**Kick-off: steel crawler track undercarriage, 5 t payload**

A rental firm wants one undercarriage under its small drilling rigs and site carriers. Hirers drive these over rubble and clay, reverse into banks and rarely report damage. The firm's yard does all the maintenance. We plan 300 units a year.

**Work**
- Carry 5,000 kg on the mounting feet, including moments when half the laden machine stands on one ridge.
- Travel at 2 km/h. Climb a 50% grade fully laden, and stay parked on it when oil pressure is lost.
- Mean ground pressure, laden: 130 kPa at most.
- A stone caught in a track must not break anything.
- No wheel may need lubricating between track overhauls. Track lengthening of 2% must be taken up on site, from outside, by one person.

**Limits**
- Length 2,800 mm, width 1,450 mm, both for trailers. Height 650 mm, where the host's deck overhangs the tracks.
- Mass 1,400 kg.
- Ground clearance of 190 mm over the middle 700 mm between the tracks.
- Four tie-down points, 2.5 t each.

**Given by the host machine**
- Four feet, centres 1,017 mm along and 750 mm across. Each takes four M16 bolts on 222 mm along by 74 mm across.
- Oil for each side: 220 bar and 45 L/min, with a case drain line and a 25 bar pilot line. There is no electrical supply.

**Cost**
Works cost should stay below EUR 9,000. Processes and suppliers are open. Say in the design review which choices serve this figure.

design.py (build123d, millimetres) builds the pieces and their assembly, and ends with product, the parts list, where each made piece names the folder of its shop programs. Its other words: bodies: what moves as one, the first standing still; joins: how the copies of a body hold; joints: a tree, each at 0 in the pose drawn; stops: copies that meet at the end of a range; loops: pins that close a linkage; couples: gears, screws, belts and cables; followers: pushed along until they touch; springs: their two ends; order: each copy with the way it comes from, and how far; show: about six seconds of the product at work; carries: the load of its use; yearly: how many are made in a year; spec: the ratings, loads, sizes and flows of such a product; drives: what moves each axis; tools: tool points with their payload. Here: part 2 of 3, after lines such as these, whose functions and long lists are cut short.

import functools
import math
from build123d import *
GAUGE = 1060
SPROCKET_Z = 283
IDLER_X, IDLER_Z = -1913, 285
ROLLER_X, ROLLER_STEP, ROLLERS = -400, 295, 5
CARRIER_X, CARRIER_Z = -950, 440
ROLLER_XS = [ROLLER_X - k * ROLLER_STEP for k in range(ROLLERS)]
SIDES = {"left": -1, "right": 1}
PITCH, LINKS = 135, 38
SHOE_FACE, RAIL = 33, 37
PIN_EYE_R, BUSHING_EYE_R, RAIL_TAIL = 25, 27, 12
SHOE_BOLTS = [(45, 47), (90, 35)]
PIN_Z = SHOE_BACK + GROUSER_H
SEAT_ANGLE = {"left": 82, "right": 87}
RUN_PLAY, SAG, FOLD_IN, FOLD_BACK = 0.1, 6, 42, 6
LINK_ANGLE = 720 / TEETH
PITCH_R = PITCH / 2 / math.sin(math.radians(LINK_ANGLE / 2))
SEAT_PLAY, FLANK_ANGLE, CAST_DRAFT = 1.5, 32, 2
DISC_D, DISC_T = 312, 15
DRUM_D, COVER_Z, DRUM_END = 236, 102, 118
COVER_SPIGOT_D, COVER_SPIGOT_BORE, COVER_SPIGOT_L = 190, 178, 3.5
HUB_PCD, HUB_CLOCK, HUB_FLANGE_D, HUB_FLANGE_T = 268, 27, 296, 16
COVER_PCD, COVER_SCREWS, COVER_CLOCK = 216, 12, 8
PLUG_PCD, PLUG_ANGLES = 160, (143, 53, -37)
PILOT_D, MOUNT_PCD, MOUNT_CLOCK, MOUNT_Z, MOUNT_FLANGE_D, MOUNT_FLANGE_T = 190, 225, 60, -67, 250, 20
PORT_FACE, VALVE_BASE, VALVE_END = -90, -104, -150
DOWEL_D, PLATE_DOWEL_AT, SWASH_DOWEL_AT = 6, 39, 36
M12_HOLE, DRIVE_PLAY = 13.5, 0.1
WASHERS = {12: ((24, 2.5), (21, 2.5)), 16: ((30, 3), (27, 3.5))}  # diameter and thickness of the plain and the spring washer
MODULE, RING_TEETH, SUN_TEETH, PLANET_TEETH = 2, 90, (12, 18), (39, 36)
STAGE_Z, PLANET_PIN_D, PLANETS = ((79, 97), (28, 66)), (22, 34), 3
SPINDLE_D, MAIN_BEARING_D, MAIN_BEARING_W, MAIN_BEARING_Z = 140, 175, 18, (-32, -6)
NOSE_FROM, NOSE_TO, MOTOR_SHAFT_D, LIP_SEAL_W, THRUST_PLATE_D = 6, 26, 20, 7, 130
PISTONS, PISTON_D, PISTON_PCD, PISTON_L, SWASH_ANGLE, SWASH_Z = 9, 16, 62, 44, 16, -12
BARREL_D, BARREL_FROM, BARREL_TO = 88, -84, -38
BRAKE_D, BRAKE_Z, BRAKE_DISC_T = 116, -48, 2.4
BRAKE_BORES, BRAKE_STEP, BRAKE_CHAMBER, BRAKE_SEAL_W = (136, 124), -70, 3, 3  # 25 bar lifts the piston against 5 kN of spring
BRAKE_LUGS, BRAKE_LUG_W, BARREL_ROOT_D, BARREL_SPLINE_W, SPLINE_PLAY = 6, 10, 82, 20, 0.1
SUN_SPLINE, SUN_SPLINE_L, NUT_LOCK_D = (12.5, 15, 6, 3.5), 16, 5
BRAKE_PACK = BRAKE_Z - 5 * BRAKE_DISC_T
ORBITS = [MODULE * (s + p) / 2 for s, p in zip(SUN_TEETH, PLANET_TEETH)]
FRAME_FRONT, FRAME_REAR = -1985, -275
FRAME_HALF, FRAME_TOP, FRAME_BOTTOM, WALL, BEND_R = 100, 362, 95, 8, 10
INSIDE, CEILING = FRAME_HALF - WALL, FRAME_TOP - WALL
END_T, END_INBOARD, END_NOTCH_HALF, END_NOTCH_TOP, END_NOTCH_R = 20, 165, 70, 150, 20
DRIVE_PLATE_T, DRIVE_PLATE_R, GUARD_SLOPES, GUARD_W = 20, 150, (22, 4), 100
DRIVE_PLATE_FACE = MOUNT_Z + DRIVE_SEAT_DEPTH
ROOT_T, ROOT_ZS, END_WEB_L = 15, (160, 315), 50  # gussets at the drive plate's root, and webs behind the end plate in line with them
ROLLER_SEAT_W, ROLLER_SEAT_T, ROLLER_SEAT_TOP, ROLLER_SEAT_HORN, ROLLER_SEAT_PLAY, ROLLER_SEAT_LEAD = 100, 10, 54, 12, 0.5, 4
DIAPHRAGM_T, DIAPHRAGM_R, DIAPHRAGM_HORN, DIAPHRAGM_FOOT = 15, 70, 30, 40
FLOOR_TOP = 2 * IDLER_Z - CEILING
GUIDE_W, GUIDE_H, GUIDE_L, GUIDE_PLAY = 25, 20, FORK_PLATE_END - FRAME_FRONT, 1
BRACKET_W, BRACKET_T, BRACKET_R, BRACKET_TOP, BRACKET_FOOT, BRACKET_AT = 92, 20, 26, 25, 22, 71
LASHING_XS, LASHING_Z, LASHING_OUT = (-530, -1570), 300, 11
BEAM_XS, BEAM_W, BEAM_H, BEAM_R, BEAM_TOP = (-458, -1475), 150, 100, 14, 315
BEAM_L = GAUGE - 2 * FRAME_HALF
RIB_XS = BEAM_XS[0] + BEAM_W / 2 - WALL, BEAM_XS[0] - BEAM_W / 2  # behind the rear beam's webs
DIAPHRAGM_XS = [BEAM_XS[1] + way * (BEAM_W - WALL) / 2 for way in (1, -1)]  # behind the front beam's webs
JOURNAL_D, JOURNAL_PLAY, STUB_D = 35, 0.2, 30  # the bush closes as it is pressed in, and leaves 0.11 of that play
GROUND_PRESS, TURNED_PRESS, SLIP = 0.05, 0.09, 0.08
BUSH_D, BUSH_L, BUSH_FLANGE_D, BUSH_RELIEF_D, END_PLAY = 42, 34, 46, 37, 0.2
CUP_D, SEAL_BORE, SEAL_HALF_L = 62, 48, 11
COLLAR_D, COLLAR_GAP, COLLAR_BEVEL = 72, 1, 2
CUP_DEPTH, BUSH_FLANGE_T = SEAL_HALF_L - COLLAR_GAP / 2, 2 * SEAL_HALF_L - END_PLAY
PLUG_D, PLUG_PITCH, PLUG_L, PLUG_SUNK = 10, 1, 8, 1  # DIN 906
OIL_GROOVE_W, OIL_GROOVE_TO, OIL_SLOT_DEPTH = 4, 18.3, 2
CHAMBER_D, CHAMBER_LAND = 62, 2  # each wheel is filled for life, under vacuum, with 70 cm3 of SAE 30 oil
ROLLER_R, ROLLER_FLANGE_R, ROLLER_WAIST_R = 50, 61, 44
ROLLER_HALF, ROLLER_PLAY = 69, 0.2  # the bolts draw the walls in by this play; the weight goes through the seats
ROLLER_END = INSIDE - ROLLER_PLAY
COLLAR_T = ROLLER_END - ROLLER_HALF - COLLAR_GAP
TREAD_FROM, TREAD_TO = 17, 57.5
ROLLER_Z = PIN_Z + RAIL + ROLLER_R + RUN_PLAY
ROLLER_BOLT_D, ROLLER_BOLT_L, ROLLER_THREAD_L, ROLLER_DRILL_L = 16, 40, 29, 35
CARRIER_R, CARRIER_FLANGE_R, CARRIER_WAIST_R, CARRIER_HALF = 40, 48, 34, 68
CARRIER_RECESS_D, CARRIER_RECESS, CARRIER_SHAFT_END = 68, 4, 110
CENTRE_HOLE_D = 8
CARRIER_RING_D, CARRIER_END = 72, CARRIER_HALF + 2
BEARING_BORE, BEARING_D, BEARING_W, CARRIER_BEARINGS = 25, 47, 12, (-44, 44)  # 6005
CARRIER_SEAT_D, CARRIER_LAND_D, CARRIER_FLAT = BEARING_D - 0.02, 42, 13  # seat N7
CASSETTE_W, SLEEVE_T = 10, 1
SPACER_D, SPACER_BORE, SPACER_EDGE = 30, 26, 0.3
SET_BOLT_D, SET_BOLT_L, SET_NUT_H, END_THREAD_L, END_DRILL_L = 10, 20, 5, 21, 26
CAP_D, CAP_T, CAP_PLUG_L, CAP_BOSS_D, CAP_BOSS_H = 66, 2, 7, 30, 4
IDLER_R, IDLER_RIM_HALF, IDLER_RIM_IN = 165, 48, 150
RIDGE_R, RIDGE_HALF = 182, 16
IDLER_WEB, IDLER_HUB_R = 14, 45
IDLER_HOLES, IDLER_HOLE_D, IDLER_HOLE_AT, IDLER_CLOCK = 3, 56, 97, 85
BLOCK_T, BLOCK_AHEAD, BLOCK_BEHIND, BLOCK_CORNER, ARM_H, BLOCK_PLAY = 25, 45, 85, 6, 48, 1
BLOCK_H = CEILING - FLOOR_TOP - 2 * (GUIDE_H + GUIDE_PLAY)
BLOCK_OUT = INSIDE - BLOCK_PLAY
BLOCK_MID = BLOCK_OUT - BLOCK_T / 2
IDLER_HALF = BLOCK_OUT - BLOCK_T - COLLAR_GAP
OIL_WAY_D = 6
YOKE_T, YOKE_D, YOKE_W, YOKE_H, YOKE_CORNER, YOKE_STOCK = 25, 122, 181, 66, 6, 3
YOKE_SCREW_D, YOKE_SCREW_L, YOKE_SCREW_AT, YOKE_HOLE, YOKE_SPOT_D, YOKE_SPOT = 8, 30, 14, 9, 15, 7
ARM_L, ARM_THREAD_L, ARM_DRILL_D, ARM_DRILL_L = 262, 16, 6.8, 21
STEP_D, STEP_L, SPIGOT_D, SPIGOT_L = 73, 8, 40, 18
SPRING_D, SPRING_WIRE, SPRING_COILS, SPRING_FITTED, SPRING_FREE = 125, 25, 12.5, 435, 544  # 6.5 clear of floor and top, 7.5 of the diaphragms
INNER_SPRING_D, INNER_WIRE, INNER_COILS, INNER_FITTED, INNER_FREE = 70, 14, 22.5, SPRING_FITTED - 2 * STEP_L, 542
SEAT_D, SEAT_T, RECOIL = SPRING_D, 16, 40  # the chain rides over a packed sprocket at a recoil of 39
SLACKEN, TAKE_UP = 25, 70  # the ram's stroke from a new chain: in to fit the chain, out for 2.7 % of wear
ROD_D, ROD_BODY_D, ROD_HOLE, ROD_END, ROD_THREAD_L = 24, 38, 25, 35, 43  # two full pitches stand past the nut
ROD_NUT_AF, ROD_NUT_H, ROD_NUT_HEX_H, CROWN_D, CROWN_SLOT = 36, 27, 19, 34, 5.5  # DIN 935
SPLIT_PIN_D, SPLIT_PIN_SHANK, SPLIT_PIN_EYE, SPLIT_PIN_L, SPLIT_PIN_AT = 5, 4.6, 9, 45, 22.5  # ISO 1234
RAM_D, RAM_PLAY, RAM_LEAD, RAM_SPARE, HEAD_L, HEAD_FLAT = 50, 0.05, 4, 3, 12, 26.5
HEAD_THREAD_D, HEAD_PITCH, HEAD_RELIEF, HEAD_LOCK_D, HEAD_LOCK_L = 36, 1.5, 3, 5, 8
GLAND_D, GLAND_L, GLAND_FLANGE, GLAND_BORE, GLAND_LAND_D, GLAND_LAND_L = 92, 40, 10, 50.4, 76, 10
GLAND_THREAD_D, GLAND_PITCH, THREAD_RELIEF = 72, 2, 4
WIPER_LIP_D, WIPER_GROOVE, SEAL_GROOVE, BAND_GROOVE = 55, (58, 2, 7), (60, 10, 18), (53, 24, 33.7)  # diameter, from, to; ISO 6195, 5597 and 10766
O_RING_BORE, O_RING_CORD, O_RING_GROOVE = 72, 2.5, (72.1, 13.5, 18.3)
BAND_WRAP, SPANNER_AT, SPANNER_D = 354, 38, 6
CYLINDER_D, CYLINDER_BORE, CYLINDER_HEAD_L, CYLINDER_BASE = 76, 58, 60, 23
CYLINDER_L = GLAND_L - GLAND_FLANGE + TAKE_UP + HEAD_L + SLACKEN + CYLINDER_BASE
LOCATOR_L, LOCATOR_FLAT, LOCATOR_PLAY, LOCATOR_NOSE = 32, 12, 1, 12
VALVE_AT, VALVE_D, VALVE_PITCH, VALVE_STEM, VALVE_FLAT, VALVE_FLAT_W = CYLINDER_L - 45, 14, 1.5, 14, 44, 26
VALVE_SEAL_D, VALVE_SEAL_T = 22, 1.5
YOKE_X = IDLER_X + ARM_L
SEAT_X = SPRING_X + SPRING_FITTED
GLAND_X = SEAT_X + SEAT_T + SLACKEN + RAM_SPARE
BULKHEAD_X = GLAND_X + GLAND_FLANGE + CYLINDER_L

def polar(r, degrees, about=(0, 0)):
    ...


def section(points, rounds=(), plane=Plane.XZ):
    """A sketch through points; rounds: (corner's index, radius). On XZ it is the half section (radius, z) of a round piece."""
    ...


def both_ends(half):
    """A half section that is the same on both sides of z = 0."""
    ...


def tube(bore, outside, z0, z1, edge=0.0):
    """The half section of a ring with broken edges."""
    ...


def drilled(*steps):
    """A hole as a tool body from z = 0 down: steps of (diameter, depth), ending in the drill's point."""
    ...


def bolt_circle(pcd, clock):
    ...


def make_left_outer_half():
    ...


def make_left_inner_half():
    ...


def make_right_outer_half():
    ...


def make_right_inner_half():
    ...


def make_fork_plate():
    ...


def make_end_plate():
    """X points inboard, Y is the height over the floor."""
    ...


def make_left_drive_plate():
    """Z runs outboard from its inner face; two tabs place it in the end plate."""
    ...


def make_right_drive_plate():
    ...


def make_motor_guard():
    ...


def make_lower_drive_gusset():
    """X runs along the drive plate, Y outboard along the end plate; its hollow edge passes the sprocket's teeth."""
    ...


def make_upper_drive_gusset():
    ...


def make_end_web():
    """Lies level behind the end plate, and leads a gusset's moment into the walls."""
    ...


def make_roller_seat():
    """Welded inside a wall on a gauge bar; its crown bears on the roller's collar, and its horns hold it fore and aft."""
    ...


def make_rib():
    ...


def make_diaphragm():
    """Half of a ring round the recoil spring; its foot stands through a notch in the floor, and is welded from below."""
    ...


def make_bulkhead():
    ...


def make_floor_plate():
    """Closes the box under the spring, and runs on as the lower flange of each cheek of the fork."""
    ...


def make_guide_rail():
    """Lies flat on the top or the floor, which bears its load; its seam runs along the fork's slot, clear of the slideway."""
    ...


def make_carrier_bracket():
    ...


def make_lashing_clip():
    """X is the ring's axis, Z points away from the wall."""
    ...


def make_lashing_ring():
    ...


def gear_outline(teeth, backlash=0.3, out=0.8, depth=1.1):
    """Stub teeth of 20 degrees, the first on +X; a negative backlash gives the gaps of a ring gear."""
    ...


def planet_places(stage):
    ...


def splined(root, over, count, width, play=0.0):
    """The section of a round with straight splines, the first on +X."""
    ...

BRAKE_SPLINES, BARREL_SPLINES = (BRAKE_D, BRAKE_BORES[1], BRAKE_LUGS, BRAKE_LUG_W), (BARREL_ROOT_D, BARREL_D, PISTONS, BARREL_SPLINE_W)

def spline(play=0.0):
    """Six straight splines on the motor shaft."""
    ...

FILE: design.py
def make_drive_cover():
    """Its spigot centres it in the drum."""
    drum, spigot, lip = DRUM_D / 2, (COVER_SPIGOT_D - DRIVE_PLAY) / 2, COVER_Z - COVER_SPIGOT_L
    with BuildPart() as cover:
        revolve(section([(0, COVER_Z + 3), (THRUST_PLATE_D / 2, COVER_Z + 3), (THRUST_PLATE_D / 2, COVER_Z), (COVER_SPIGOT_BORE / 2, COVER_Z), (COVER_SPIGOT_BORE / 2, lip), (spigot - 0.8, lip), (spigot, lip + 0.8),
                         (spigot, COVER_Z), (drum - 0.8, COVER_Z), (drum, COVER_Z + 0.8), (drum, DRUM_END - 1), (drum - 1, DRUM_END), (0, DRUM_END)]), Axis.Z)
        with Locations((0, 0, DRUM_END)):
            with PolarLocations(COVER_PCD / 2, COVER_SCREWS, COVER_CLOCK):
                CounterBoreHole(4.5, 8, 8.5)
            with Locations([polar(PLUG_PCD / 2, a) for a in PLUG_ANGLES]):
                CounterBoreHole(8, 12, 5)
    return cover.part


def make_planet(stage):
    z0, z1 = STAGE_Z[stage]
    with BuildPart() as planet:
        extrude(Plane.XY.offset(z0) * gear_outline(PLANET_TEETH[stage]), z1 - z0, dir=(0, 0, 1))
        Cylinder(PLANET_PIN_D[stage] / 2, 4 * z1, mode=Mode.SUBTRACT)
    return planet.part


def make_planet_carrier():
    """The first stage's carrier, with the second stage's sun."""
    plate = STAGE_Z[1][1] + 0.3, STAGE_Z[0][0] - 0.2
    with BuildPart() as carrier:
        extrude(Plane.XY.offset(NOSE_TO + 0.3) * Rot(0, 0, 180 / SUN_TEETH[1]) * gear_outline(SUN_TEETH[1]), plate[0] - NOSE_TO - 0.3, dir=(0, 0, 1))
        revolve(tube(0, 2 * ORBITS[0] + PLANET_PIN_D[0] + 16, *plate), Axis.Z)
        with Locations([(*at, plate[1]) for at in planet_places(0)]):
            Cylinder(PLANET_PIN_D[0] / 2 - 0.03, STAGE_Z[0][1] - plate[1], align=(Align.CENTER, Align.CENTER, Align.MIN))
        Cylinder(MOTOR_SHAFT_D / 2 + 0.05, 4 * COVER_Z, mode=Mode.SUBTRACT)
    return carrier.part


def make_thrust_plate():
    with BuildPart() as plate:
        revolve(tube(0, THRUST_PLATE_D, STAGE_Z[0][1] + 0.3, COVER_Z + 3), Axis.Z)
    return plate.part


def make_motor_shaft():
    with BuildPart() as shaft:
        revolve(tube(0, MOTOR_SHAFT_D, PORT_FACE - 11.5, NOSE_TO), Axis.Z)
        revolve(tube(0, MOTOR_SHAFT_D + 6, BARREL_TO, NOSE_FROM), Axis.Z)
        extrude(spline(), BARREL_TO - BARREL_FROM, dir=(0, 0, 1))
        extrude(Plane.XY.offset(NOSE_TO) * splined(*SUN_SPLINE, SPLINE_PLAY), -SUN_SPLINE_L - 1, mode=Mode.SUBTRACT)
    return shaft.part


def make_sun_shaft():
    """The first stage's sun; it goes in through the carrier, into the motor shaft's splines."""
    z0, z1 = STAGE_Z[0]
    with BuildPart() as shaft:
        revolve(tube(0, MOTOR_SHAFT_D, NOSE_TO, z0), Axis.Z)
        extrude(Plane.XY.offset(NOSE_TO) * splined(*SUN_SPLINE), -SUN_SPLINE_L)
        extrude(Plane.XY.offset(z0) * gear_outline(SUN_TEETH[0]), z1 - z0, dir=(0, 0, 1))
    return shaft.part


def make_motor_barrel():
    with BuildPart() as barrel:
        extrude(Plane.XY.offset(BARREL_TO) * splined(*BARREL_SPLINES), BARREL_FROM + 0.02 - BARREL_TO)
        extrude(spline(0.04), BARREL_TO - BARREL_FROM, dir=(0, 0, 1), mode=Mode.SUBTRACT)
        with Locations((0, 0, BARREL_TO)):
            with PolarLocations(PISTON_PCD / 2, PISTONS):
                CounterBoreHole(4, PISTON_D / 2, BARREL_TO - BARREL_FROM - 6)
    return barrel.part


def make_motor_piston():
    r = PISTON_D / 2 - 0.02
    with BuildPart() as piston:
        revolve(section([(0, r), (r, r), (r, -PISTON_L), (r - 3, -PISTON_L), (r - 3, -10), (0, -10)], [(1, r - 0.01)]), Axis.Z)
    return piston.part


def piston_z(k):
    tilt = math.radians(SWASH_ANGLE)
    return SWASH_Z - PISTON_D / 2 / math.cos(tilt) - polar(PISTON_PCD / 2, 360 * k / PISTONS)[0] * math.tan(tilt)


def make_swashplate():
    with BuildPart() as swash:
        revolve(tube(MOTOR_SHAFT_D + 14, BRAKE_D - 16, BARREL_TO, NOSE_FROM), Axis.Z)
        split(bisect_by=Plane.XY.rotated((0, SWASH_ANGLE, 0)).move(Location((0, 0, SWASH_Z))))
        with Locations((0, SWASH_DOWEL_AT, NOSE_FROM), (0, -SWASH_DOWEL_AT, NOSE_FROM)):
            Cylinder(DOWEL_D, 12, mode=Mode.SUBTRACT)
    return swash.part


def make_valve_plate():
    with BuildPart() as plate:
        with BuildSketch(Plane.XY.offset(PORT_FACE)):
            Circle(BARREL_D / 2)
            Circle(MOTOR_SHAFT_D / 2 + 7, mode=Mode.SUBTRACT)
            for start in (25, 205):
                SlotArc(Edge.make_circle(PISTON_PCD / 2, start_angle=start, end_angle=start + 130), 8, mode=Mode.SUBTRACT)
            with Locations((PLATE_DOWEL_AT, 0), (-PLATE_DOWEL_AT, 0)):
                Circle(DOWEL_D / 2, mode=Mode.SUBTRACT)
        extrude(amount=BARREL_FROM - PORT_FACE)
    return plate.part


def ring(bore, outside, z0, z1, edge=0.0):
    with BuildPart() as part:
        revolve(tube(bore, outside, z0, z1, edge), Axis.Z)
    return part.part


def make_brake_plate():
    with BuildPart() as plate:
        extrude(splined(*BRAKE_SPLINES, -SPLINE_PLAY), -BRAKE_DISC_T)
        Hole(BARREL_D / 2 + 2)
    return plate.part


def make_brake_disc():
    with BuildPart() as disc:
        revolve(tube(0, BRAKE_D - 6, -BRAKE_DISC_T, 0), Axis.Z)
        extrude(splined(*BARREL_SPLINES, SPLINE_PLAY), -BRAKE_DISC_T, mode=Mode.SUBTRACT)
    return disc.part


BRAKE_SEALS = [(d - 4, d, z, z + BRAKE_SEAL_W) for d, z in zip(BRAKE_BORES, (BARREL_FROM + 4, BRAKE_STEP + 2))]


def make_brake_piston():
    """Oil on its step draws it off the discs."""
    (large, small), bore, step = ((d - SPLINE_PLAY) / 2 for d in BRAKE_BORES), BARREL_D / 2 + 3, BRAKE_STEP - BRAKE_CHAMBER
    with BuildPart() as piston:
        revolve(section([(bore, BARREL_FROM), (large, BARREL_FROM), (large, step), (small, step), (small, BRAKE_PACK - 2), (BRAKE_D / 2 - 3, BRAKE_PACK - 2), (BRAKE_D / 2 - 3, BRAKE_PACK), (bore, BRAKE_PACK)]), Axis.Z)
        for groove in BRAKE_SEALS:
            revolve(tube(*groove), Axis.Z, mode=Mode.SUBTRACT)
    return piston.part


def make_brake_spring():
    rim = BRAKE_BORES[0] / 2 - 0.5
    with BuildPart() as spring:
        revolve(section([(BARREL_D / 2 + 3, BARREL_FROM), (rim, PORT_FACE + 3), (rim, PORT_FACE), (BARREL_D / 2 + 3, BARREL_FROM - 3)]), Axis.Z)
    return spring.part


NUT_FROM, NUT_TO, NUT_WALL = MAIN_BEARING_Z[1] + MAIN_BEARING_W, NOSE_TO - 4, 7
NUT_LOCK = Pos(SPINDLE_D / 2, 0, (NUT_FROM + NUT_TO) / 2) * Rot(0, 90, 0)


def make_ring_nut():
    with BuildPart() as nut:
        revolve(tube(SPINDLE_D, SPINDLE_D + 2 * NUT_WALL, NUT_FROM, NUT_TO, 0.5), Axis.Z)
        with Locations(NUT_LOCK):
            Cylinder(NUT_LOCK_D / 2, 3 * NUT_WALL, mode=Mode.SUBTRACT)
    return nut.part


def make_main_bearing(outer):
    """One ring of a tapered roller bearing."""
    pitch, roller, rib, w = (SPINDLE_D + MAIN_BEARING_D) / 2, 10, 3, MAIN_BEARING_W
    with BuildPart() as race:
        revolve(tube(pitch + 6, MAIN_BEARING_D, 0, w) if outer else tube(SPINDLE_D, pitch - 6, 0, w), Axis.Z)
        if outer:
            revolve(tube(pitch, pitch + roller + 0.1, rib - 0.1, w - rib + 0.1), Axis.Z, mode=Mode.SUBTRACT)
        else:
            with BuildSketch(Plane.XY.offset(rib)):
                with PolarLocations(pitch / 2, 20):
                    Circle(roller / 2)
            extrude(amount=w - 2 * rib)
    return race.part


# ======== rollers and idlers


def seal_cup(half):
    """The bore of a roller or idler from a bush's seat to its end face."""
    floor = half - CUP_DEPTH
    return [(BUSH_D / 2, floor - 0.5), (BUSH_D / 2 + 0.5, floor), (CUP_D / 2, floor), (CUP_D / 2, half - 1), (CUP_D / 2 + 1, half)]


def chamber_half(half):
    """How far the oil chamber between the bushes reaches to each side."""
    return half - CUP_DEPTH - BUSH_L - CHAMBER_LAND


def flanged_tread(waist, tread, flange, half):
    """The outside of a roller from its waist to its end face."""
    return [(waist, TREAD_FROM - 7), (tread, TREAD_FROM), (tread, TREAD_TO), (flange - 1, TREAD_TO + 2), (flange, TREAD_TO + 3), (flange, half - 1.5), (flange - 1.5, half)]


ROLLER_OUTSIDE = flanged_tread(ROLLER_WAIST_R, ROLLER_R, ROLLER_FLANGE_R, ROLLER_HALF)


def make_roller_shell():
    with BuildPart() as shell:
        revolve(section(both_ends(ROLLER_OUTSIDE + seal_cup(ROLLER_HALF)[::-1])), Axis.Z)
        Cylinder(CHAMBER_D / 2, 2 * chamber_half(ROLLER_HALF), mode=Mode.SUBTRACT)
        Cylinder(PLUG_D / 2, ROLLER_FLANGE_R, rotation=(0, 90, 0), align=(Align.CENTER, Align.CENTER, Align.MIN), mode=Mode.SUBTRACT)
    return shell.part


def axle_end(half, end):
    """An axle from its journal to its end, where the collar or slide block is pressed on with a sealing compound."""
    journal, seat, shoulder = (JOURNAL_D - JOURNAL_PLAY) / 2, (STUB_D + GROUND_PRESS) / 2, half + COLLAR_GAP + CUP_DEPTH
    return [(journal, shoulder - 0.5), (journal - 0.5, shoulder), (seat, shoulder), (seat, end - 1), (seat - 1, end)]


ROLLER_AXLE, IDLER_AXLE = axle_end(ROLLER_HALF, ROLLER_END), axle_end(IDLER_HALF, BLOCK_OUT)


def make_roller_shaft():
    hole = drilled((ROLLER_BOLT_D, ROLLER_THREAD_L), (ROLLER_BOLT_D - 2, ROLLER_DRILL_L))
    with BuildPart() as shaft:
        revolve(section(both_ends(ROLLER_AXLE + [(0, ROLLER_END)])), Axis.Z)
        with Locations(Pos(0, 0, ROLLER_END), Pos(0, 0, -ROLLER_END) * Rot(180, 0, 0)):
            add(hole, mode=Mode.SUBTRACT)
    return shaft.part


IDLER_OIL_WAY = (PLUG_D, PLUG_SUNK + PLUG_L + 3), (PLUG_D - PLUG_PITCH, PLUG_SUNK + PLUG_L + 7), (OIL_WAY_D + 2, BLOCK_OUT + 3)


def make_idler_shaft():
    way = drilled(*IDLER_OIL_WAY)
    with BuildPart() as shaft:
        revolve(section(both_ends(IDLER_AXLE + [(0, BLOCK_OUT)])), Axis.Z)
        with Locations((0, 0, BLOCK_OUT)):
            add(way, mode=Mode.SUBTRACT)
        Cylinder(OIL_WAY_D / 2, 2 * JOURNAL_D, rotation=(90, 0, 0), mode=Mode.SUBTRACT)
    return shaft.part


BUSH_R = (BUSH_D + TURNED_PRESS) / 2
BUSH_OUTSIDE = [(BUSH_R - 0.5, -BUSH_L), (BUSH_R, 1.5 - BUSH_L), (BUSH_R, 0), (BUSH_FLANGE_D / 2, 0), (BUSH_FLANGE_D / 2, BUSH_FLANGE_T)]
BUSH_INSIDE = [(JOURNAL_D / 2 + 0.5, -BUSH_L), (JOURNAL_D / 2, 0.5 - BUSH_L), (JOURNAL_D / 2, 0), (BUSH_RELIEF_D / 2, 4), (BUSH_RELIEF_D / 2, BUSH_FLANGE_T)]


def make_bush():
    """Its long flange stands clear of the journal, reaches through the face seal, and takes thrust on the floor of the collar's cup.
    Two grooves along the bore and a slot across the thrust face lead the oil out to the seal."""
    with BuildPart() as bush:
        revolve(section(BUSH_OUTSIDE + BUSH_INSIDE[::-1]), Axis.Z)
        Box(2 * OIL_GROOVE_TO, OIL_GROOVE_W, 2 * BUSH_L, mode=Mode.SUBTRACT)
        with Locations((0, 0, BUSH_FLANGE_T)):
            Box(2 * BUSH_FLANGE_D, OIL_GROOVE_W, 2 * OIL_SLOT_DEPTH, mode=Mode.SUBTRACT)
    return bush.part


COLLAR_OUTSIDE = [(COLLAR_D / 2 - 0.5, 0), (COLLAR_D / 2, 0.5), (COLLAR_D / 2, COLLAR_T - COLLAR_BEVEL), (COLLAR_D / 2 - COLLAR_BEVEL, COLLAR_T)]
COLLAR_INSIDE = [(CUP_D / 2 + 1, 0), (CUP_D / 2, 1), (CUP_D / 2, CUP_DEPTH), (STUB_D / 2 + 0.6, CUP_DEPTH), (STUB_D / 2, CUP_DEPTH + 0.6), (STUB_D / 2, COLLAR_T - 0.6), (STUB_D / 2 + 0.6, COLLAR_T)]


def make_collar():
    with BuildPart() as collar:
        revolve(section(COLLAR_OUTSIDE + COLLAR_INSIDE[::-1]), Axis.Z)
    return collar.part


def face_seal_half(bore, outside, length):  # the rubber ring is drawn as squeezed into its cup, and as one with the iron
    """A lapped iron ring on a rubber ring that grips a plain bore; its lapped face is z = 0."""
    a, b = bore / 2, outside / 2
    with BuildPart() as seal:
        revolve(section([(a, 0), (b - 1, 0), (b - 1, 2.5), (a + 2.5, 3), (b, 5), (b, length), (a, length)]), Axis.Z)
    return seal.part


def idler_casting(stock):
    """The wheel with that stock on its treads and the hub's faces."""
    lean = math.tan(math.radians(CAST_DRAFT))
    hub, web = IDLER_HALF + stock, IDLER_WEB / 2
    tread = [(IDLER_R + stock, IDLER_RIM_HALF), (IDLER_R + stock + bool(stock) * lean * (IDLER_RIM_HALF - RIDGE_HALF), RIDGE_HALF)]
    half = [(0, hub), (IDLER_HUB_R, hub), (IDLER_HUB_R + 4, web), (IDLER_RIM_IN - 8, web), (IDLER_RIM_IN, IDLER_RIM_HALF - 2), (IDLER_RIM_IN + 2, IDLER_RIM_HALF), *tread,
            (IDLER_R + 6, RIDGE_HALF), (RIDGE_R - 3, RIDGE_HALF - 2.5), (RIDGE_R - 1, RIDGE_HALF - 5)]
    points = half + [(RIDGE_R, 0)] + [(r, -z) for r, z in reversed(half)]
    rounds = [(2, 8), (3, 10)]
    with BuildPart() as wheel:
        revolve(section(points, rounds + [(len(points) - 1 - k, r) for k, r in rounds]), Axis.Z)
        with BuildSketch():
            with PolarLocations(IDLER_HOLE_AT, IDLER_HOLES):
                Circle(IDLER_HOLE_D / 2)
        extrude(amount=IDLER_WEB, both=True, taper=-5, mode=Mode.SUBTRACT)
    return wheel.part


def make_idler():
    casting = idler_casting(0)
    with BuildPart() as wheel:
        add(casting)
        revolve(section(both_ends(seal_cup(IDLER_HALF) + [(0, IDLER_HALF)])), Axis.Z, mode=Mode.SUBTRACT)
        Cylinder(CHAMBER_D / 2, 2 * chamber_half(IDLER_HALF), mode=Mode.SUBTRACT)
    return wheel.part


CARRIER_OUTSIDE = flanged_tread(CARRIER_WAIST_R, CARRIER_R, CARRIER_FLANGE_R, CARRIER_HALF)
CAP_Z = CARRIER_RECESS - CARRIER_HALF
CARRIER_LAND = CARRIER_BEARINGS[0] + BEARING_W, CARRIER_BEARINGS[1]
CARRIER_INSIDE = [(CARRIER_RECESS_D / 2, -CARRIER_HALF), (CARRIER_RECESS_D / 2, CAP_Z), (CARRIER_SEAT_D / 2 + 0.8, CAP_Z), (CARRIER_SEAT_D / 2, CAP_Z + 0.8),
                  (CARRIER_SEAT_D / 2, CARRIER_LAND[0]), (CARRIER_LAND_D / 2, CARRIER_LAND[0]), (CARRIER_LAND_D / 2, CARRIER_LAND[1]), (CARRIER_SEAT_D / 2, CARRIER_LAND[1]),
                  (CARRIER_SEAT_D / 2, CARRIER_END - 0.8), (CARRIER_SEAT_D / 2 + 0.8, CARRIER_END)]
CARRIER_RING = [(CARRIER_RING_D / 2, CARRIER_HALF), (CARRIER_RING_D / 2, CARRIER_END - 0.5), (CARRIER_RING_D / 2 - 0.5, CARRIER_END)]


def make_carrier_shell():
    with BuildPart() as shell:
        revolve(section([(r, -z) for r, z in reversed(CARRIER_OUTSIDE)] + CARRIER_OUTSIDE + CARRIER_RING + CARRIER_INSIDE[::-1]), Axis.Z)
    return shell.part


CARRIER_SHAFT_TIP, CARRIER_SHOULDER = CARRIER_BEARINGS[0] + 0.3, CARRIER_BEARINGS[1] + BEARING_W
CARRIER_SEAT_R, CARRIER_STUB_R = (BEARING_BORE + 0.01) / 2, (STUB_D - SLIP) / 2
CARRIER_AXLE = [(CARRIER_SEAT_R - 0.8, CARRIER_SHAFT_TIP), (CARRIER_SEAT_R, CARRIER_SHAFT_TIP + 0.8), (CARRIER_SEAT_R, CARRIER_SHOULDER), (CARRIER_STUB_R - 0.5, CARRIER_SHOULDER),
                (CARRIER_STUB_R, CARRIER_SHOULDER + 1.5), (CARRIER_STUB_R, CARRIER_SHAFT_END - 1), (CARRIER_STUB_R - 1, CARRIER_SHAFT_END)]
SET_BOLT_Z, CARRIER_FLAT_W = BRACKET_AT + BRACKET_T / 2, 12


def make_carrier_shaft():
    hole = drilled((SET_BOLT_D, END_THREAD_L), (SET_BOLT_D - 1.5, END_DRILL_L))
    with BuildPart() as shaft:
        revolve(section([(0, CARRIER_SHAFT_TIP), *CARRIER_AXLE, (CENTRE_HOLE_D / 2, CARRIER_SHAFT_END), (0, CARRIER_SHAFT_END - CENTRE_HOLE_D / 2)]), Axis.Z)
        with Locations(Pos(0, 0, CARRIER_SHAFT_TIP) * Rot(180, 0, 0)):
            add(hole, mode=Mode.SUBTRACT)
        with Locations((0, CARRIER_FLAT, SET_BOLT_Z)):
            Box(STUB_D, STUB_D, CARRIER_FLAT_W, align=(Align.CENTER, Align.MIN, Align.CENTER), mode=Mode.SUBTRACT)
    return shaft.part


def make_carrier_spacer():
    with BuildPart() as spacer:
        revolve(tube(SPACER_BORE, SPACER_D, *CARRIER_LAND, SPACER_EDGE), Axis.Z)
    return spacer.part


def make_carrier_seal_sleeve():
    """The cassette seal's own hardened track, with the flinger that covers its lips; its bore is lined with rubber, which grips the shaft."""
    bore, track = CARRIER_STUB_R - 0.01, STUB_D / 2 + SLEEVE_T
    with BuildPart() as sleeve:
        revolve(section([(bore, -CASSETTE_W), (track, -CASSETTE_W), (track, -SLEEVE_T), (BEARING_D / 2 - 0.5, -SLEEVE_T), (BEARING_D / 2 - 0.5, 0), (bore, 0)]), Axis.Z)
    return sleeve.part


CAP_PLUG_R = (CARRIER_SEAT_D + TURNED_PRESS) / 2
CAP_OUTSIDE = [(CAP_BOSS_D / 2 - 1.5, -CAP_T - CAP_BOSS_H), (CAP_BOSS_D / 2, 1.5 - CAP_T - CAP_BOSS_H), (CAP_BOSS_D / 2, -CAP_T), (CAP_D / 2, -CAP_T), (CAP_D / 2, 0),
               (CAP_PLUG_R, 0), (CAP_PLUG_R, CAP_PLUG_L - 1.5), (CAP_PLUG_R - 0.5, CAP_PLUG_L)]


def make_carrier_cap():
    """The roller is filled through its middle with 40 cm3 of SAE 30 oil."""
    with BuildPart() as cap:
        revolve(section([(0, CAP_OUTSIDE[0][1]), *CAP_OUTSIDE, (0, CAP_PLUG_L)]), Axis.Z)
        Hole(PLUG_D / 2)
    return cap.part


# ======== tensioner


def make_slide_block():
    """Z points to the frame's wall; the other side is the collar for the idler's face seal."""
    hole, top, inner = drilled((YOKE_SCREW_D, ARM_THREAD_L), (ARM_DRILL_D, ARM_DRILL_L)), BLOCK_H / 2, -BLOCK_T / 2
    upper = [(-BLOCK_AHEAD, top - BLOCK_CORNER), (BLOCK_CORNER - BLOCK_AHEAD, top), (BLOCK_BEHIND, top), (BLOCK_BEHIND + top - ARM_H / 2, ARM_H / 2), (ARM_L, ARM_H / 2)]
    with BuildPart() as block:
        extrude(section(both_ends(upper), plane=Plane.XY), BLOCK_T / 2, both=True)
        revolve(section([(0, inner), *((r, inner + z) for r, z in COLLAR_INSIDE[:5]), (STUB_D / 2, -inner), (0, -inner)]), Axis.Z, mode=Mode.SUBTRACT)
        with Locations([Pos(ARM_L, side * YOKE_SCREW_AT, 0) * Rot(0, 90, 0) for side in (-1, 1)]):
            add(hole, mode=Mode.SUBTRACT)
    return block.part


YOKE_SCREWS = [(x, y) for x in (-BLOCK_MID, BLOCK_MID) for y in (-YOKE_SCREW_AT, YOKE_SCREW_AT)]


def yoke_casting(stock):
    """Z runs from the face that meets the slide blocks toward the spring."""
    with BuildPart() as yoke:
        with BuildSketch(Plane.XY.offset(-stock)) as outline:
            Circle(YOKE_D / 2)
            Rectangle(YOKE_W, YOKE_H)
            fillet(outline.vertices(), YOKE_CORNER)
        extrude(amount=YOKE_T + stock, taper=CAST_DRAFT)
        step, top = YOKE_T + STEP_L, YOKE_T + SPIGOT_L
        spigot = [(0, 0), (SPRING_D / 3, 0), (SPRING_D / 3, YOKE_T), (STEP_D / 2, YOKE_T), (STEP_D / 2 - 0.5, step), (SPIGOT_D / 2, step), (SPIGOT_D / 2 - 0.5, top), (0, top)]
        revolve(section(spigot, [(k, 1) for k in (3, 4, 5, 6)]), Axis.Z)
    return yoke.part


def make_yoke():
    casting = yoke_casting(YOKE_STOCK)
    with BuildPart() as yoke:
        add(casting)
        split(bisect_by=Plane.XY)
        Hole(ROD_HOLE / 2)
        with Locations([(x, y, YOKE_T) for x, y in YOKE_SCREWS]):
            CounterBoreHole(YOKE_HOLE / 2, YOKE_SPOT_D / 2, YOKE_SPOT)
    return yoke.part


def make_recoil_spring():
    with BuildPart() as spring:
        revolve(tube(SPRING_D - 2 * SPRING_WIRE, SPRING_D, 0, SPRING_FITTED), Axis.Z)
    return spring.part


def make_inner_spring():
    with BuildPart() as spring:
        revolve(tube(INNER_SPRING_D - 2 * INNER_WIRE, INNER_SPRING_D, 0, INNER_FITTED), Axis.Z)
    return spring.part


SEAT_OUTSIDE = [(STEP_D / 2 - 1, -STEP_L), (STEP_D / 2, 1 - STEP_L), (STEP_D / 2, 0), (SEAT_D / 2, 0), (SEAT_D / 2, SEAT_T - 2), (SEAT_D / 2 - 2, SEAT_T)]
SEAT_INSIDE = [(ROD_BODY_D / 2 + 1, -STEP_L), (ROD_BODY_D / 2, 1 - STEP_L), (ROD_BODY_D / 2, SEAT_T - 1), (ROD_BODY_D / 2 + 1, SEAT_T)]


def make_spring_seat():
    """Its step centres the outer spring; the rod centres the inner one."""
    with BuildPart() as seat:
        revolve(section(SEAT_OUTSIDE + SEAT_INSIDE[::-1]), Axis.Z)
    return seat.part


ROD_SHOULDER, RAM_FROM, HEAD_FROM = YOKE_T + SPIGOT_L + RECOIL, SEAT_X + SEAT_T - YOKE_X, GLAND_X + GLAND_L + TAKE_UP - YOKE_X
RAM_R, HEAD_R, RAM_TIP, ROD_BODY_R = (RAM_D - RAM_PLAY) / 2, CYLINDER_BORE / 2 - 0.05, HEAD_FROM + HEAD_L, ROD_BODY_D / 2 - 0.1
ROD_OUTSIDE = [(ROD_D / 2 - 2, -ROD_END), (ROD_D / 2, 2 - ROD_END), (ROD_D / 2, ROD_SHOULDER), (ROD_BODY_R - 0.5, ROD_SHOULDER), (ROD_BODY_R, ROD_SHOULDER + 0.5), (ROD_BODY_R, RAM_FROM),
               (RAM_R - 0.5, RAM_FROM), (RAM_R, RAM_FROM + 0.5), (RAM_R, HEAD_FROM - RAM_LEAD), (RAM_R - 1, HEAD_FROM), (HEAD_THREAD_D / 2, HEAD_FROM), (HEAD_THREAD_D / 2, RAM_TIP - 1), (HEAD_THREAD_D / 2 - 1, RAM_TIP)]
HEAD_NECK = HEAD_THREAD_D - 1.5 * HEAD_PITCH, HEAD_FROM, HEAD_FROM + HEAD_RELIEF
HEAD_LOCK_AT = (HEAD_RELIEF + HEAD_L - 2) / 2

def make_tie_rod():
    """Z = 0 under the nut, which is run on in a press and pinned for life. The far end is the grease cylinder's ram: its head unscrews, so gland and seals come off with the springs shut."""
    with BuildPart() as rod:
        revolve(section([(0, -ROD_END), *ROD_OUTSIDE, (0, RAM_TIP)]), Axis.Z)
        revolve(tube(HEAD_NECK[0], RAM_D, *HEAD_NECK[1:]), Axis.Z, mode=Mode.SUBTRACT)
        with Locations((0, 0, -SPLIT_PIN_AT)):
            Cylinder(SPLIT_PIN_D / 2, 2 * ROD_D, rotation=(90, 0, 0), mode=Mode.SUBTRACT)
    return rod.part


def make_ram_head():
    """Guides the ram, lets the grease by on its two spanner flats, and ends the take-up on the gland; a set screw locks it."""
    with BuildPart() as head:
        revolve(tube(HEAD_THREAD_D, 2 * HEAD_R, 0, HEAD_L, 0.5), Axis.Z)
        Box(2 * CYLINDER_BORE, 2 * HEAD_FLAT, 2 * HEAD_L, mode=Mode.INTERSECT)
        with Locations((0, HEAD_FLAT, HEAD_LOCK_AT)):
            Cylinder(HEAD_LOCK_D / 2, HEAD_FLAT, rotation=(90, 0, 0), mode=Mode.SUBTRACT)
    return head.part


def make_rod_nut():
    bore, crown, corner = ROD_D / 2, CROWN_D / 2, ROD_NUT_AF / math.sqrt(3) + 0.2
    with BuildPart() as nut:
        revolve(section([(bore, 0), (crown, 0), (corner, 2), (corner, ROD_NUT_HEX_H - 2), (crown, ROD_NUT_HEX_H), (crown, ROD_NUT_H), (bore, ROD_NUT_H)]), Axis.Z)
        with BuildSketch():
            RegularPolygon(ROD_NUT_AF / 2, 6, major_radius=False)
        extrude(amount=ROD_NUT_H, mode=Mode.INTERSECT)
        with BuildSketch(Plane.XY.offset(ROD_NUT_HEX_H)):
            for angle in (0, 60, 120):
                Rectangle(CROWN_SLOT, ROD_NUT_AF, rotation=angle)
        extrude(amount=ROD_NUT_H - ROD_NUT_HEX_H, mode=Mode.SUBTRACT)
    return nut.part


def make_split_pin():  # drawn with its legs spread, and as one solid
    """Its shank runs along Z, through the middle of the nut's crown."""
    r, top = SPLIT_PIN_SHANK / 2, CROWN_D / 2
    with BuildPart() as pin:
        Cylinder(r, CROWN_D + 2 * r)
        with Locations((0, 0, top + SPLIT_PIN_EYE / 2)):
            Torus((SPLIT_PIN_EYE - r) / 2, r / 2, rotation=(90, 0, 0))
        with Locations((0, 0, -top - r / 2 - 0.2)):
            Box(2 * (SPLIT_PIN_L - CROWN_D - r), SPLIT_PIN_SHANK - 1, r)
    return pin.part


GLAND_LAND_R, GLAND_NECK = (GLAND_LAND_D - SLIP) / 2, GLAND_FLANGE + GLAND_LAND_L
GLAND_OUTSIDE = [(GLAND_D / 2 - 1, 0), (GLAND_D / 2, 1), (GLAND_D / 2, GLAND_FLANGE), (GLAND_LAND_R, GLAND_FLANGE), (GLAND_LAND_R, GLAND_NECK - 0.5), (GLAND_LAND_R - 0.5, GLAND_NECK),
                 (GLAND_THREAD_D / 2, GLAND_NECK), (GLAND_THREAD_D / 2, GLAND_L - 1.5), (GLAND_THREAD_D / 2 - 1.5, GLAND_L)]
GLAND_INSIDE = [(WIPER_LIP_D / 2, 0), (WIPER_LIP_D / 2, WIPER_GROOVE[2]), (GLAND_BORE / 2, WIPER_GROOVE[2]), (GLAND_BORE / 2, GLAND_L - 0.5), (GLAND_BORE / 2 + 0.5, GLAND_L)]
GLAND_GROOVES = O_RING_GROOVE, (GLAND_THREAD_D - 1.5 * GLAND_PITCH, GLAND_NECK, GLAND_NECK + THREAD_RELIEF)


def make_gland():
    """Z = 0 on its outer face; it is set with thread locker and a pin spanner."""
    hole = drilled((SPANNER_D, SPANNER_D))
    with BuildPart() as gland:
        revolve(section(GLAND_OUTSIDE + GLAND_INSIDE[::-1]), Axis.Z)
        for d, z0, z1 in (WIPER_GROOVE, SEAL_GROOVE, BAND_GROOVE):
            revolve(tube(0, d, z0, z1), Axis.Z, mode=Mode.SUBTRACT)
        for d, z0, z1 in GLAND_GROOVES:
            revolve(tube(d, GLAND_D, z0, z1), Axis.Z, mode=Mode.SUBTRACT)
        with Locations([Pos(0, side * SPANNER_AT, 0) * Rot(180, 0, 0) for side in (-1, 1)]):
            add(hole, mode=Mode.SUBTRACT)
    return gland.part


def make_ram_seal():  # its lips are drawn free, and its back-up ring as one with it
    (d, z0, z1), squeeze = SEAL_GROOVE, 0.4
    a, b, lips = RAM_R, d / 2, z1 - 0.2
    with BuildPart() as seal:
        revolve(section([(a + 0.1, z0), (b, z0), (b, lips - 3), (b + squeeze, lips - 0.7), (b - 0.3, lips), (b - 1.7, lips), ((a + b) / 2, lips - 3), (a + 1.7, lips), (a + 0.3, lips), (a - squeeze, lips - 0.7), (a + 0.1, lips - 3)]), Axis.Z)
    return seal.part


def make_ram_wiper():  # its lip is drawn free
    (d, z0, z1), a = WIPER_GROOVE, RAM_R
    with BuildPart() as wiper:
        revolve(section([(a - 0.3, 0), (a + 0.7, 0), (WIPER_LIP_D / 2 - 0.3, z0), (d / 2, z0), (d / 2, z1), (a + 0.6, z1), (a + 0.6, z0 + 1)]), Axis.Z)
    return wiper.part


def make_guide_band():
    with BuildPart() as band:
        revolve(tube(RAM_D, *BAND_GROOVE), Axis.Z, BAND_WRAP)
    return band.part


def make_gland_seal():
    with BuildPart() as seal:
        Torus((O_RING_BORE + O_RING_CORD) / 2, O_RING_CORD / 2)
    return seal.part


CYLINDER_STEP, CYLINDER_FLOOR = CYLINDER_HEAD_L - CYLINDER_L, -CYLINDER_BASE
CYLINDER_THREAD = GLAND_LAND_L + 1.5 - CYLINDER_L, GLAND_L - GLAND_FLANGE + 0.5 - CYLINDER_L
CYLINDER_RELIEF = GLAND_THREAD_D + 1, CYLINDER_THREAD[1], CYLINDER_THREAD[1] + THREAD_RELIEF
CYLINDER_OUTSIDE = [(GLAND_D / 2 - 1, -CYLINDER_L), (GLAND_D / 2, 1 - CYLINDER_L), (GLAND_D / 2, CYLINDER_STEP), (CYLINDER_D / 2, CYLINDER_STEP + (GLAND_D - CYLINDER_D) / 2),
                    (CYLINDER_D / 2, -1.5), (CYLINDER_D / 2 - 1.5, 0), (STUB_D / 2, 0), (STUB_D / 2, LOCATOR_L - LOCATOR_NOSE), ((STUB_D - LOCATOR_NOSE) / 2, LOCATOR_L)]
CYLINDER_INSIDE = [(GLAND_LAND_D / 2 + 0.8, -CYLINDER_L), (GLAND_LAND_D / 2, 2.5 - CYLINDER_L), (GLAND_LAND_D / 2, CYLINDER_THREAD[0]), (GLAND_THREAD_D / 2, CYLINDER_THREAD[0]),
                   (GLAND_THREAD_D / 2, CYLINDER_RELIEF[2]), (CYLINDER_BORE / 2 + 1, CYLINDER_RELIEF[2]), (CYLINDER_BORE / 2, CYLINDER_RELIEF[2] + 1), (CYLINDER_BORE / 2, CYLINDER_FLOOR)]


def make_grease_cylinder():
    """Z = 0 on the bulkhead; the valve points along X. Its bore is full of grease, and nothing seals on it.
    Its stub's nose finds the bulkhead's hole, and the chain's tension holds it there: with the chain open and the valve out, the whole tensioner draws out with the idler."""
    with BuildPart() as cylinder:
        revolve(section([*CYLINDER_OUTSIDE, (0, LOCATOR_L), (0, CYLINDER_FLOOR), *CYLINDER_INSIDE[::-1]]), Axis.Z)
        revolve(tube(0, *CYLINDER_RELIEF), Axis.Z, mode=Mode.SUBTRACT)
        with Locations([(side * (LOCATOR_FLAT + STUB_D / 2), 0, LOCATOR_L / 2) for side in (-1, 1)]):
            Box(STUB_D, 2 * STUB_D, LOCATOR_L, mode=Mode.SUBTRACT)
        with Locations((VALVE_FLAT, 0, -VALVE_AT)):
            Box(STUB_D, CYLINDER_D, VALVE_FLAT_W, align=(Align.MIN, Align.CENTER, Align.CENTER), mode=Mode.SUBTRACT)
            Cylinder(VALVE_D / 2, VALVE_FLAT, rotation=(0, 90, 0), mode=Mode.SUBTRACT)
    return cylinder.part


def make_grease_valve():
    with BuildPart() as valve:
        revolve(section([(0, -VALVE_STEM), (VALVE_D / 2, -VALVE_STEM), (VALVE_D / 2, 0), (VALVE_SEAL_D / 2, 0), (VALVE_SEAL_D / 2, 3), (9, 3), (9, 22), (2.5, 24), (2.5, 29), (3.3, 31), (2, 34), (0, 34)]), Axis.Z)
        with BuildSketch(Plane.XY.offset(3)):
            RegularPolygon(9.5, 6, major_radius=False)
        extrude(amount=17)
    return valve.part


# ======== standard parts


def cap_screw(d, length):
    with BuildPart() as screw:
        revolve(section([(0, -length), (d / 2 - 0.6, -length), (d / 2, 0.6 - length), (d / 2, 0), (HEADS[d] / 2, 0), (HEADS[d] / 2, 0.9 * d), (HEADS[d] / 2 - 0.1 * d, d), (0, d)]), Axis.Z)
        with BuildSketch(Plane.XY.offset(d)):
            RegularPolygon((d - 2) / 2, 6, major_radius=False)
        extrude(amount=-0.55 * d, mode=Mode.SUBTRACT)
    return screw.part


HEADS = {8: 13, 12: 18}


def set_screw(d, length):
    with BuildPart() as screw:
        revolve(section([(0, -length), (d / 2 - 0.6, -length), (d / 2, 0.6 - length), (d / 2, 0), (0, 0)]), Axis.Z)
        with BuildSketch():
            RegularPolygon(d / 4, 6, major_radius=False)
        extrude(amount=-0.6 * d, mode=Mode.SUBTRACT)
    return screw.part


def hexagon(across, height, d, shank=0):
    """A nut, or with a shank a bolt."""
    corner, edge = across / math.sqrt(3), 0.15 * height
    with BuildPart() as part:
        with BuildSketch():
            RegularPolygon(corner, 6)
        extrude(amount=height)
        revolve(section([(0, 0), (across / 2, 0), (corner + 0.1, edge), (corner + 0.1, height - edge), (across / 2, height), (0, height)]), Axis.Z, mode=Mode.INTERSECT)
        if shank:
            revolve(section([(0, -shank), (d / 2 - 0.6, -shank), (d / 2, 0.6 - shank), (d / 2, 0), (0, 0)]), Axis.Z)
        else:
            Hole(d / 2)
    return part.part


def washer_stack(d):
    return sum(thickness for _, thickness in WASHERS[d])


def with_washers(screw, d):
    """A screw with a captive spring washer and a plain one, whose underside is z = 0."""
    (plain, plain_t), (spring, spring_t) = WASHERS[d]
    with BuildPart() as part:
        revolve(tube(0, plain, 0, plain_t), Axis.Z)
        revolve(tube(0, spring, plain_t, plain_t + spring_t), Axis.Z)
        with Locations((spring / 2, 0, plain_t)):
            Box(spring - d, d / 8, spring_t, align=(Align.CENTER, Align.CENTER, Align.MIN), mode=Mode.SUBTRACT)
        with Locations((0, 0, washer_stack(d))):
            add(screw)
    return part.part


def make_oil_plug():
    with BuildPart() as plug:
        revolve(section([(0, -PLUG_L), (PLUG_D / 2 - 0.6, -PLUG_L), (PLUG_D / 2, 0.6 - PLUG_L), (PLUG_D / 2, 0), (0, 0)]), Axis.Z)
        with BuildSketch():
            RegularPolygon(2.5, 6, major_radius=False)
        extrude(amount=-4, mode=Mode.SUBTRACT)
    return plug.part


# ======== the way that a chain takes


def ramp(centre, radius, start, way):
    """Points of the parabola on which the chain leaves the floor at start and meets a wheel that lies toward way, and the wheel's angle there from straight down."""
    angle = 0.0
    for _ in range(12):
        run, rise = way * (centre[0] - start) + radius * math.sin(angle), centre[1] - radius * math.cos(angle) - PIN_Z
        angle = math.atan(2 * rise / run)
    return [(start + way * run * k / 100, PIN_Z + rise * (k / 100) ** 2) for k in range(101)], math.degrees(angle)


def span(centre, radius, top, sag):
    """The upper run from a wheel's crown to the carrier roller, over which it rounds off."""
    run, rise = top[0] - centre[0], top[1] - centre[1] - radius
    hanging = lambda t: radius + rise * t - 4 * sag * t * (1 - t) - (rise + 4 * sag) * math.exp(12 * (t - 1)) / 12
    on_wheel = lambda t: math.sqrt(max(radius**2 - (run * t) ** 2, 0))
    return [(centre[0] + run * t, centre[1] + max(hanging(t), on_wheel(t))) for t in (k / 100 for k in range(1, 100))]


def arc(centre, radius, start, end):
    return [polar(radius, start + (end - start) * k / 200, centre) for k in range(201)]


def pin_line(seat, slack, crest):
    """The pins' path, clockwise as seen from the left, from the sprocket's angle seat round to it again and a little on. Slack lets the upper run sag; less than none draws the idler back."""
    sprocket, idler, idler_r = (0, SPROCKET_Z), (IDLER_X + max(-slack, 0), IDLER_Z), math.hypot(IDLER_R + RAIL + RUN_PLAY, PITCH / 2)
    rear, rear_angle = ramp(sprocket, PITCH_R, ROLLER_XS[0] + PITCH / 2, 1)
    front, front_angle = ramp(idler, idler_r, ROLLER_XS[-1] - PITCH / 2, -1)
    top, sag = (CARRIER_X, crest), SAG + 10 * max(slack, 0)
    return (arc(sprocket, PITCH_R, seat, rear_angle - 90) + rear[::-1] + front + arc(idler, idler_r, 270 - front_angle, 90)
            + span(idler, idler_r, top, sag) + span(sprocket, PITCH_R, top, sag)[::-1] + arc(sprocket, PITCH_R, 90, seat - LINK_ANGLE))


def step_off(line):
    """The pins, a pitch apart along a line."""
    pins = [line[0]]
    for a, b in zip(line, line[1:]):
        while math.dist(pins[-1], b) >= PITCH and len(pins) <= LINKS:
            length = math.dist(a, b)
            way = [(q - p) / length for p, q in zip(a, b)]
            along = sum((p - q) * w for p, q, w in zip(a, pins[-1], way))
            t = math.sqrt(along**2 + PITCH**2 - math.dist(a, pins[-1]) ** 2) - along
            pins.append((a[0] + t * way[0], a[1] + t * way[1]))
    return pins


def over_carrier(a, b):
    """How far the rail of the link from a to b passes over the carrier roller."""
    way = (b[0] - a[0]) / PITCH, (b[1] - a[1]) / PITCH
    along, under = (CARRIER_X - a[0]) * way[0] + (CARRIER_Z - a[1]) * way[1], (a[1] - CARRIER_Z) * way[0] - (a[0] - CARRIER_X) * way[1]
    return math.hypot(max(-RAIL_TAIL - along, along - PITCH - RAIL_TAIL, 0), under - RAIL) - CARRIER_R


@functools.cache
def chain_pins(seat):
    """The pins of a closed chain that lies on the carrier roller, the first in the sprocket at that angle; and the idler's recoil, which takes up the polygon's rise and fall."""
    crest, low, high = CARRIER_Z + CARRIER_R + RAIL, -4, 4
    for _ in range(15):
        slack = (low + high) / 2
        for _ in range(4):
            pins = step_off(pin_line(seat, slack, crest))
            crest += RUN_PLAY - min(over_carrier(a, b) for a, b in zip(pins, pins[1:]))
        low, high = (slack, high) if pins[LINKS][1] < pins[0][1] else (low, slack)
    return pins[:LINKS], max(-slack, 0)


def track_state(side, pitches=0.0):
    """Pins and recoil after the track has run so many pitches forward; pin 0 is the lowest that sits in the sprocket as drawn."""
    seat = SEAT_ANGLE[side] + (pitches - 4) * LINK_ANGLE
    shift = round(seat / LINK_ANGLE)
    pins, recoil = chain_pins(round(seat - shift * LINK_ANGLE, 6))
    return [pins[(k - shift) % LINKS] for k in range(LINKS)], recoil


def track_pins(side, pitches=0.0):
    return track_state(side, pitches)[0]


def headings(pins):
    return [math.degrees(math.atan2(b[1] - a[1], b[0] - a[0])) for a, b in zip(pins, pins[1:] + pins[:1])]


# ======== places


UPRIGHT, FLIP = Rot(90, 0, 0), Rot(180, 0, 0)
ACROSS = Plane.YZ.location


def track(side):
    return Pos(0, SIDES[side] * GAUGE / 2, 0)


def axle(side, x, z):
    """On the track's middle, with Z outboard."""
    return track(side) * Pos(x, 0, z) * Rot(-90 * SIDES[side], 0, 0)


def upright(side, x, z, out=0):
    """With X along the track and Y up; out is measured outboard."""
    return track(side) * Pos(x, SIDES[side] * out, z) * UPRIGHT


def plate(side, x, z, out, thickness):
    """An upright plate that reaches from out to out + thickness outboard."""
    return upright(side, x, z, out + thickness * (SIDES[side] > 0))


def lengthwise(side, x):
    """On the idler's height, with Z along the track and X outboard."""
    return track(side) * Plane((x, 0, IDLER_Z), x_dir=(0, SIDES[side], 0), z_dir=(1, 0, 0)).location


DRIVES = [axle(side, 0, SPROCKET_Z) for side in SIDES]
WHEELS = [(axle(side, x, ROLLER_Z), ROLLER_HALF) for side in SIDES for x in ROLLER_XS] + [(axle(side, IDLER_X, IDLER_Z), IDLER_HALF) for side in SIDES]
ROLLER_PLACES = [place for place, _ in WHEELS[: 2 * ROLLERS]]
WHEEL_ENDS = [place * end * Pos(0, 0, half) for place, half in WHEELS for end in (Pos(), FLIP)]
ROLLER_ENDS = WHEEL_ENDS[: 4 * ROLLERS]
CARRIERS = [axle(side, CARRIER_X, CARRIER_Z) * Rot(0, 0, 90 + 90 * SIDES[side]) for side in SIDES]
LASHINGS = [axle(side, x, LASHING_Z) * Pos(0, 0, FRAME_HALF + LASHING_OUT) * Rot(0, 0, 90 + 90 * SIDES[side]) for side in SIDES for x in LASHING_XS]
HUB_BOLTS = [drive * Pos(*at, DISC_T / 2) for drive in DRIVES for at in bolt_circle(HUB_PCD, HUB_CLOCK)]
MOUNT_BOLTS = [drive * Pos(*at, DRIVE_PLATE_FACE - DRIVE_PLATE_T) * FLIP for drive in DRIVES for at in bolt_circle(MOUNT_PCD, MOUNT_CLOCK)]
ROLLER_BOLTS = [place * end * Pos(0, 0, FRAME_HALF) for place in ROLLER_PLACES for end in (Pos(), FLIP)]
PLUGS = ([place * Pos(ROLLER_WAIST_R - PLUG_SUNK, 0, 0) * Rot(0, 90, 0) for place in ROLLER_PLACES] + [place * Pos(0, 0, BLOCK_OUT - PLUG_SUNK) for place, _ in WHEELS[-2:]]
         + [place * Pos(0, 0, CAP_Z - CAP_T - CAP_BOSS_H) * FLIP for place in CARRIERS])
VALVES = [lengthwise(side, BULKHEAD_X - VALVE_AT) * Pos(VALVE_FLAT, 0, 0) * Rot(0, 90, 0) for side in SIDES]
GLANDS = [lengthwise(side, GLAND_X) for side in SIDES]
RAM_HEADS = [lengthwise(side, YOKE_X + HEAD_FROM) for side in SIDES]
MASTER = LINKS // 2 + 5
GUIDE_OUT, GUIDE_UP = INSIDE - BEND_R - GUIDE_W / 2, CEILING - IDLER_Z - GUIDE_H / 2


def link_places():
    return [upright(side, *pin) * Rot(0, 0, heading) for side in SIDES for pins in [track_pins(side)] for pin, heading in zip(pins, headings(pins))]


def diaphragm_place(side, x, way):
    """Against the wall that lies toward way on Y."""
    return track(side) * Pos(x, 0, 0) * Rot(0, 0, 90 - 90 * way) * ACROSS * Pos(0, 0, -DIAPHRAGM_T / 2)


def root_place(side, z):
    """In the corner between the end plate and the drive plate, with Y outboard."""
    return track(side) * Plane((FRAME_REAR + END_T, SIDES[side] * DRIVE_PLATE_FACE, z + ROOT_T * (SIDES[side] < 0)), x_dir=(1, 0, 0), z_dir=(0, 0, SIDES[side])).location


def gusset_place(x, along, across):
    """In the corner between a beam and an inner wall; along and across are the ways that its legs point."""
    z = BEAM_TOP - BEAM_H / 2 - along * across * WALL / 2
    return Plane((x + along * BEAM_W / 2, -across * BEAM_L / 2, z), x_dir=(along, 0, 0), z_dir=(0, 0, along * across)).location


if __name__ == "__main__":
    links = link_places()
    bolts = [link * Pos(x, 0, hand * z) * Rot(-90, 0, 0) for link in links for x, z in SHOE_BOLTS for hand in (1, -1)]
    masters = links[MASTER], links[LINKS + MASTER] * FLIP

    def copies(piece, places):
        return [place * piece for place in places]

    def in_drives(piece, *places):
        return [drive * place * piece for drive in DRIVES for place in places or [Pos()]]

    assembly = Compound(children=[
        track("left") * make_left_outer_half(),  # Left outer half-1
        track("left") * make_left_inner_half(),  # Left inner half-1
        track("right") * make_right_outer_half(),  # Right outer half-1
        track("right") * make_right_inner_half(),  # Right inner half-1
        *copies(make_fork_plate(), [track(side) * Pos(FRAME_FRONT, 0, FRAME_TOP) for side in SIDES]),  # Fork plate
        *copies(make_end_plate(), [track("left") * Pos(FRAME_REAR, 0, 0) * ACROSS, track("right") * Pos(FRAME_REAR + END_T, 0, 0) * Rot(0, 0, 180) * ACROSS]),  # End plate
        upright("left", 0, SPROCKET_Z, DRIVE_PLATE_FACE - DRIVE_PLATE_T) * make_left_drive_plate(),  # Left drive plate-1
        upright("right", 0, SPROCKET_Z, DRIVE_PLATE_FACE - DRIVE_PLATE_T) * make_right_drive_plate(),  # Right drive plate-1
        *copies(make_motor_guard(), [plate(side, 0, SPROCKET_Z, DRIVE_PLATE_FACE - GUARD_W, GUARD_W) for side in SIDES]),  # Motor guard
        *copies(make_lower_drive_gusset(), [root_place(side, ROOT_ZS[0]) for side in SIDES]),  # Lower drive gusset
        *copies(make_upper_drive_gusset(), [root_place(side, ROOT_ZS[1]) for side in SIDES]),  # Upper drive gusset
        *copies(make_end_web(), [track(side) * Pos(FRAME_REAR, 0, z) for side in SIDES for z in ROOT_ZS]),  # End web
        *copies(make_roller_seat(), [plate(side, x, ROLLER_Z, out, ROLLER_SEAT_T) for side in SIDES for x in ROLLER_XS for out in (INSIDE - ROLLER_SEAT_T, -INSIDE)]),  # Roller seat
        *copies(make_rib(), [track(side) * Pos(x, 0, 0) * ACROSS for side in SIDES for x in RIB_XS]),  # Rib
        *copies(make_diaphragm(), [diaphragm_place(side, x, way * SIDES[side]) for side in SIDES for way in (1, -1) for x in DIAPHRAGM_XS]),  # Diaphragm
        *copies(make_bulkhead(), [track(side) * Pos(BULKHEAD_X, 0, 0) * ACROSS for side in SIDES]),  # Bulkhead
        *copies(make_floor_plate(), [track(side) * Pos(FRAME_FRONT, 0, FLOOR_TOP - WALL) for side in SIDES]),  # Floor plate
        *copies(make_guide_rail(), [track(side) * Pos(FRAME_FRONT, way * SIDES[side] * GUIDE_OUT, IDLER_Z + up * GUIDE_UP) for side in SIDES for up in (1, -1) for way in (1, -1)]),  # Guide rail
        *copies(make_carrier_bracket(), [plate(side, CARRIER_X, CARRIER_Z, BRACKET_AT, BRACKET_T) for side in SIDES]),  # Carrier bracket
        *copies(make_lashing_clip(), LASHINGS),  # Lashing clip
        *copies(make_lashing_ring(), LASHINGS),  # Lashing ring
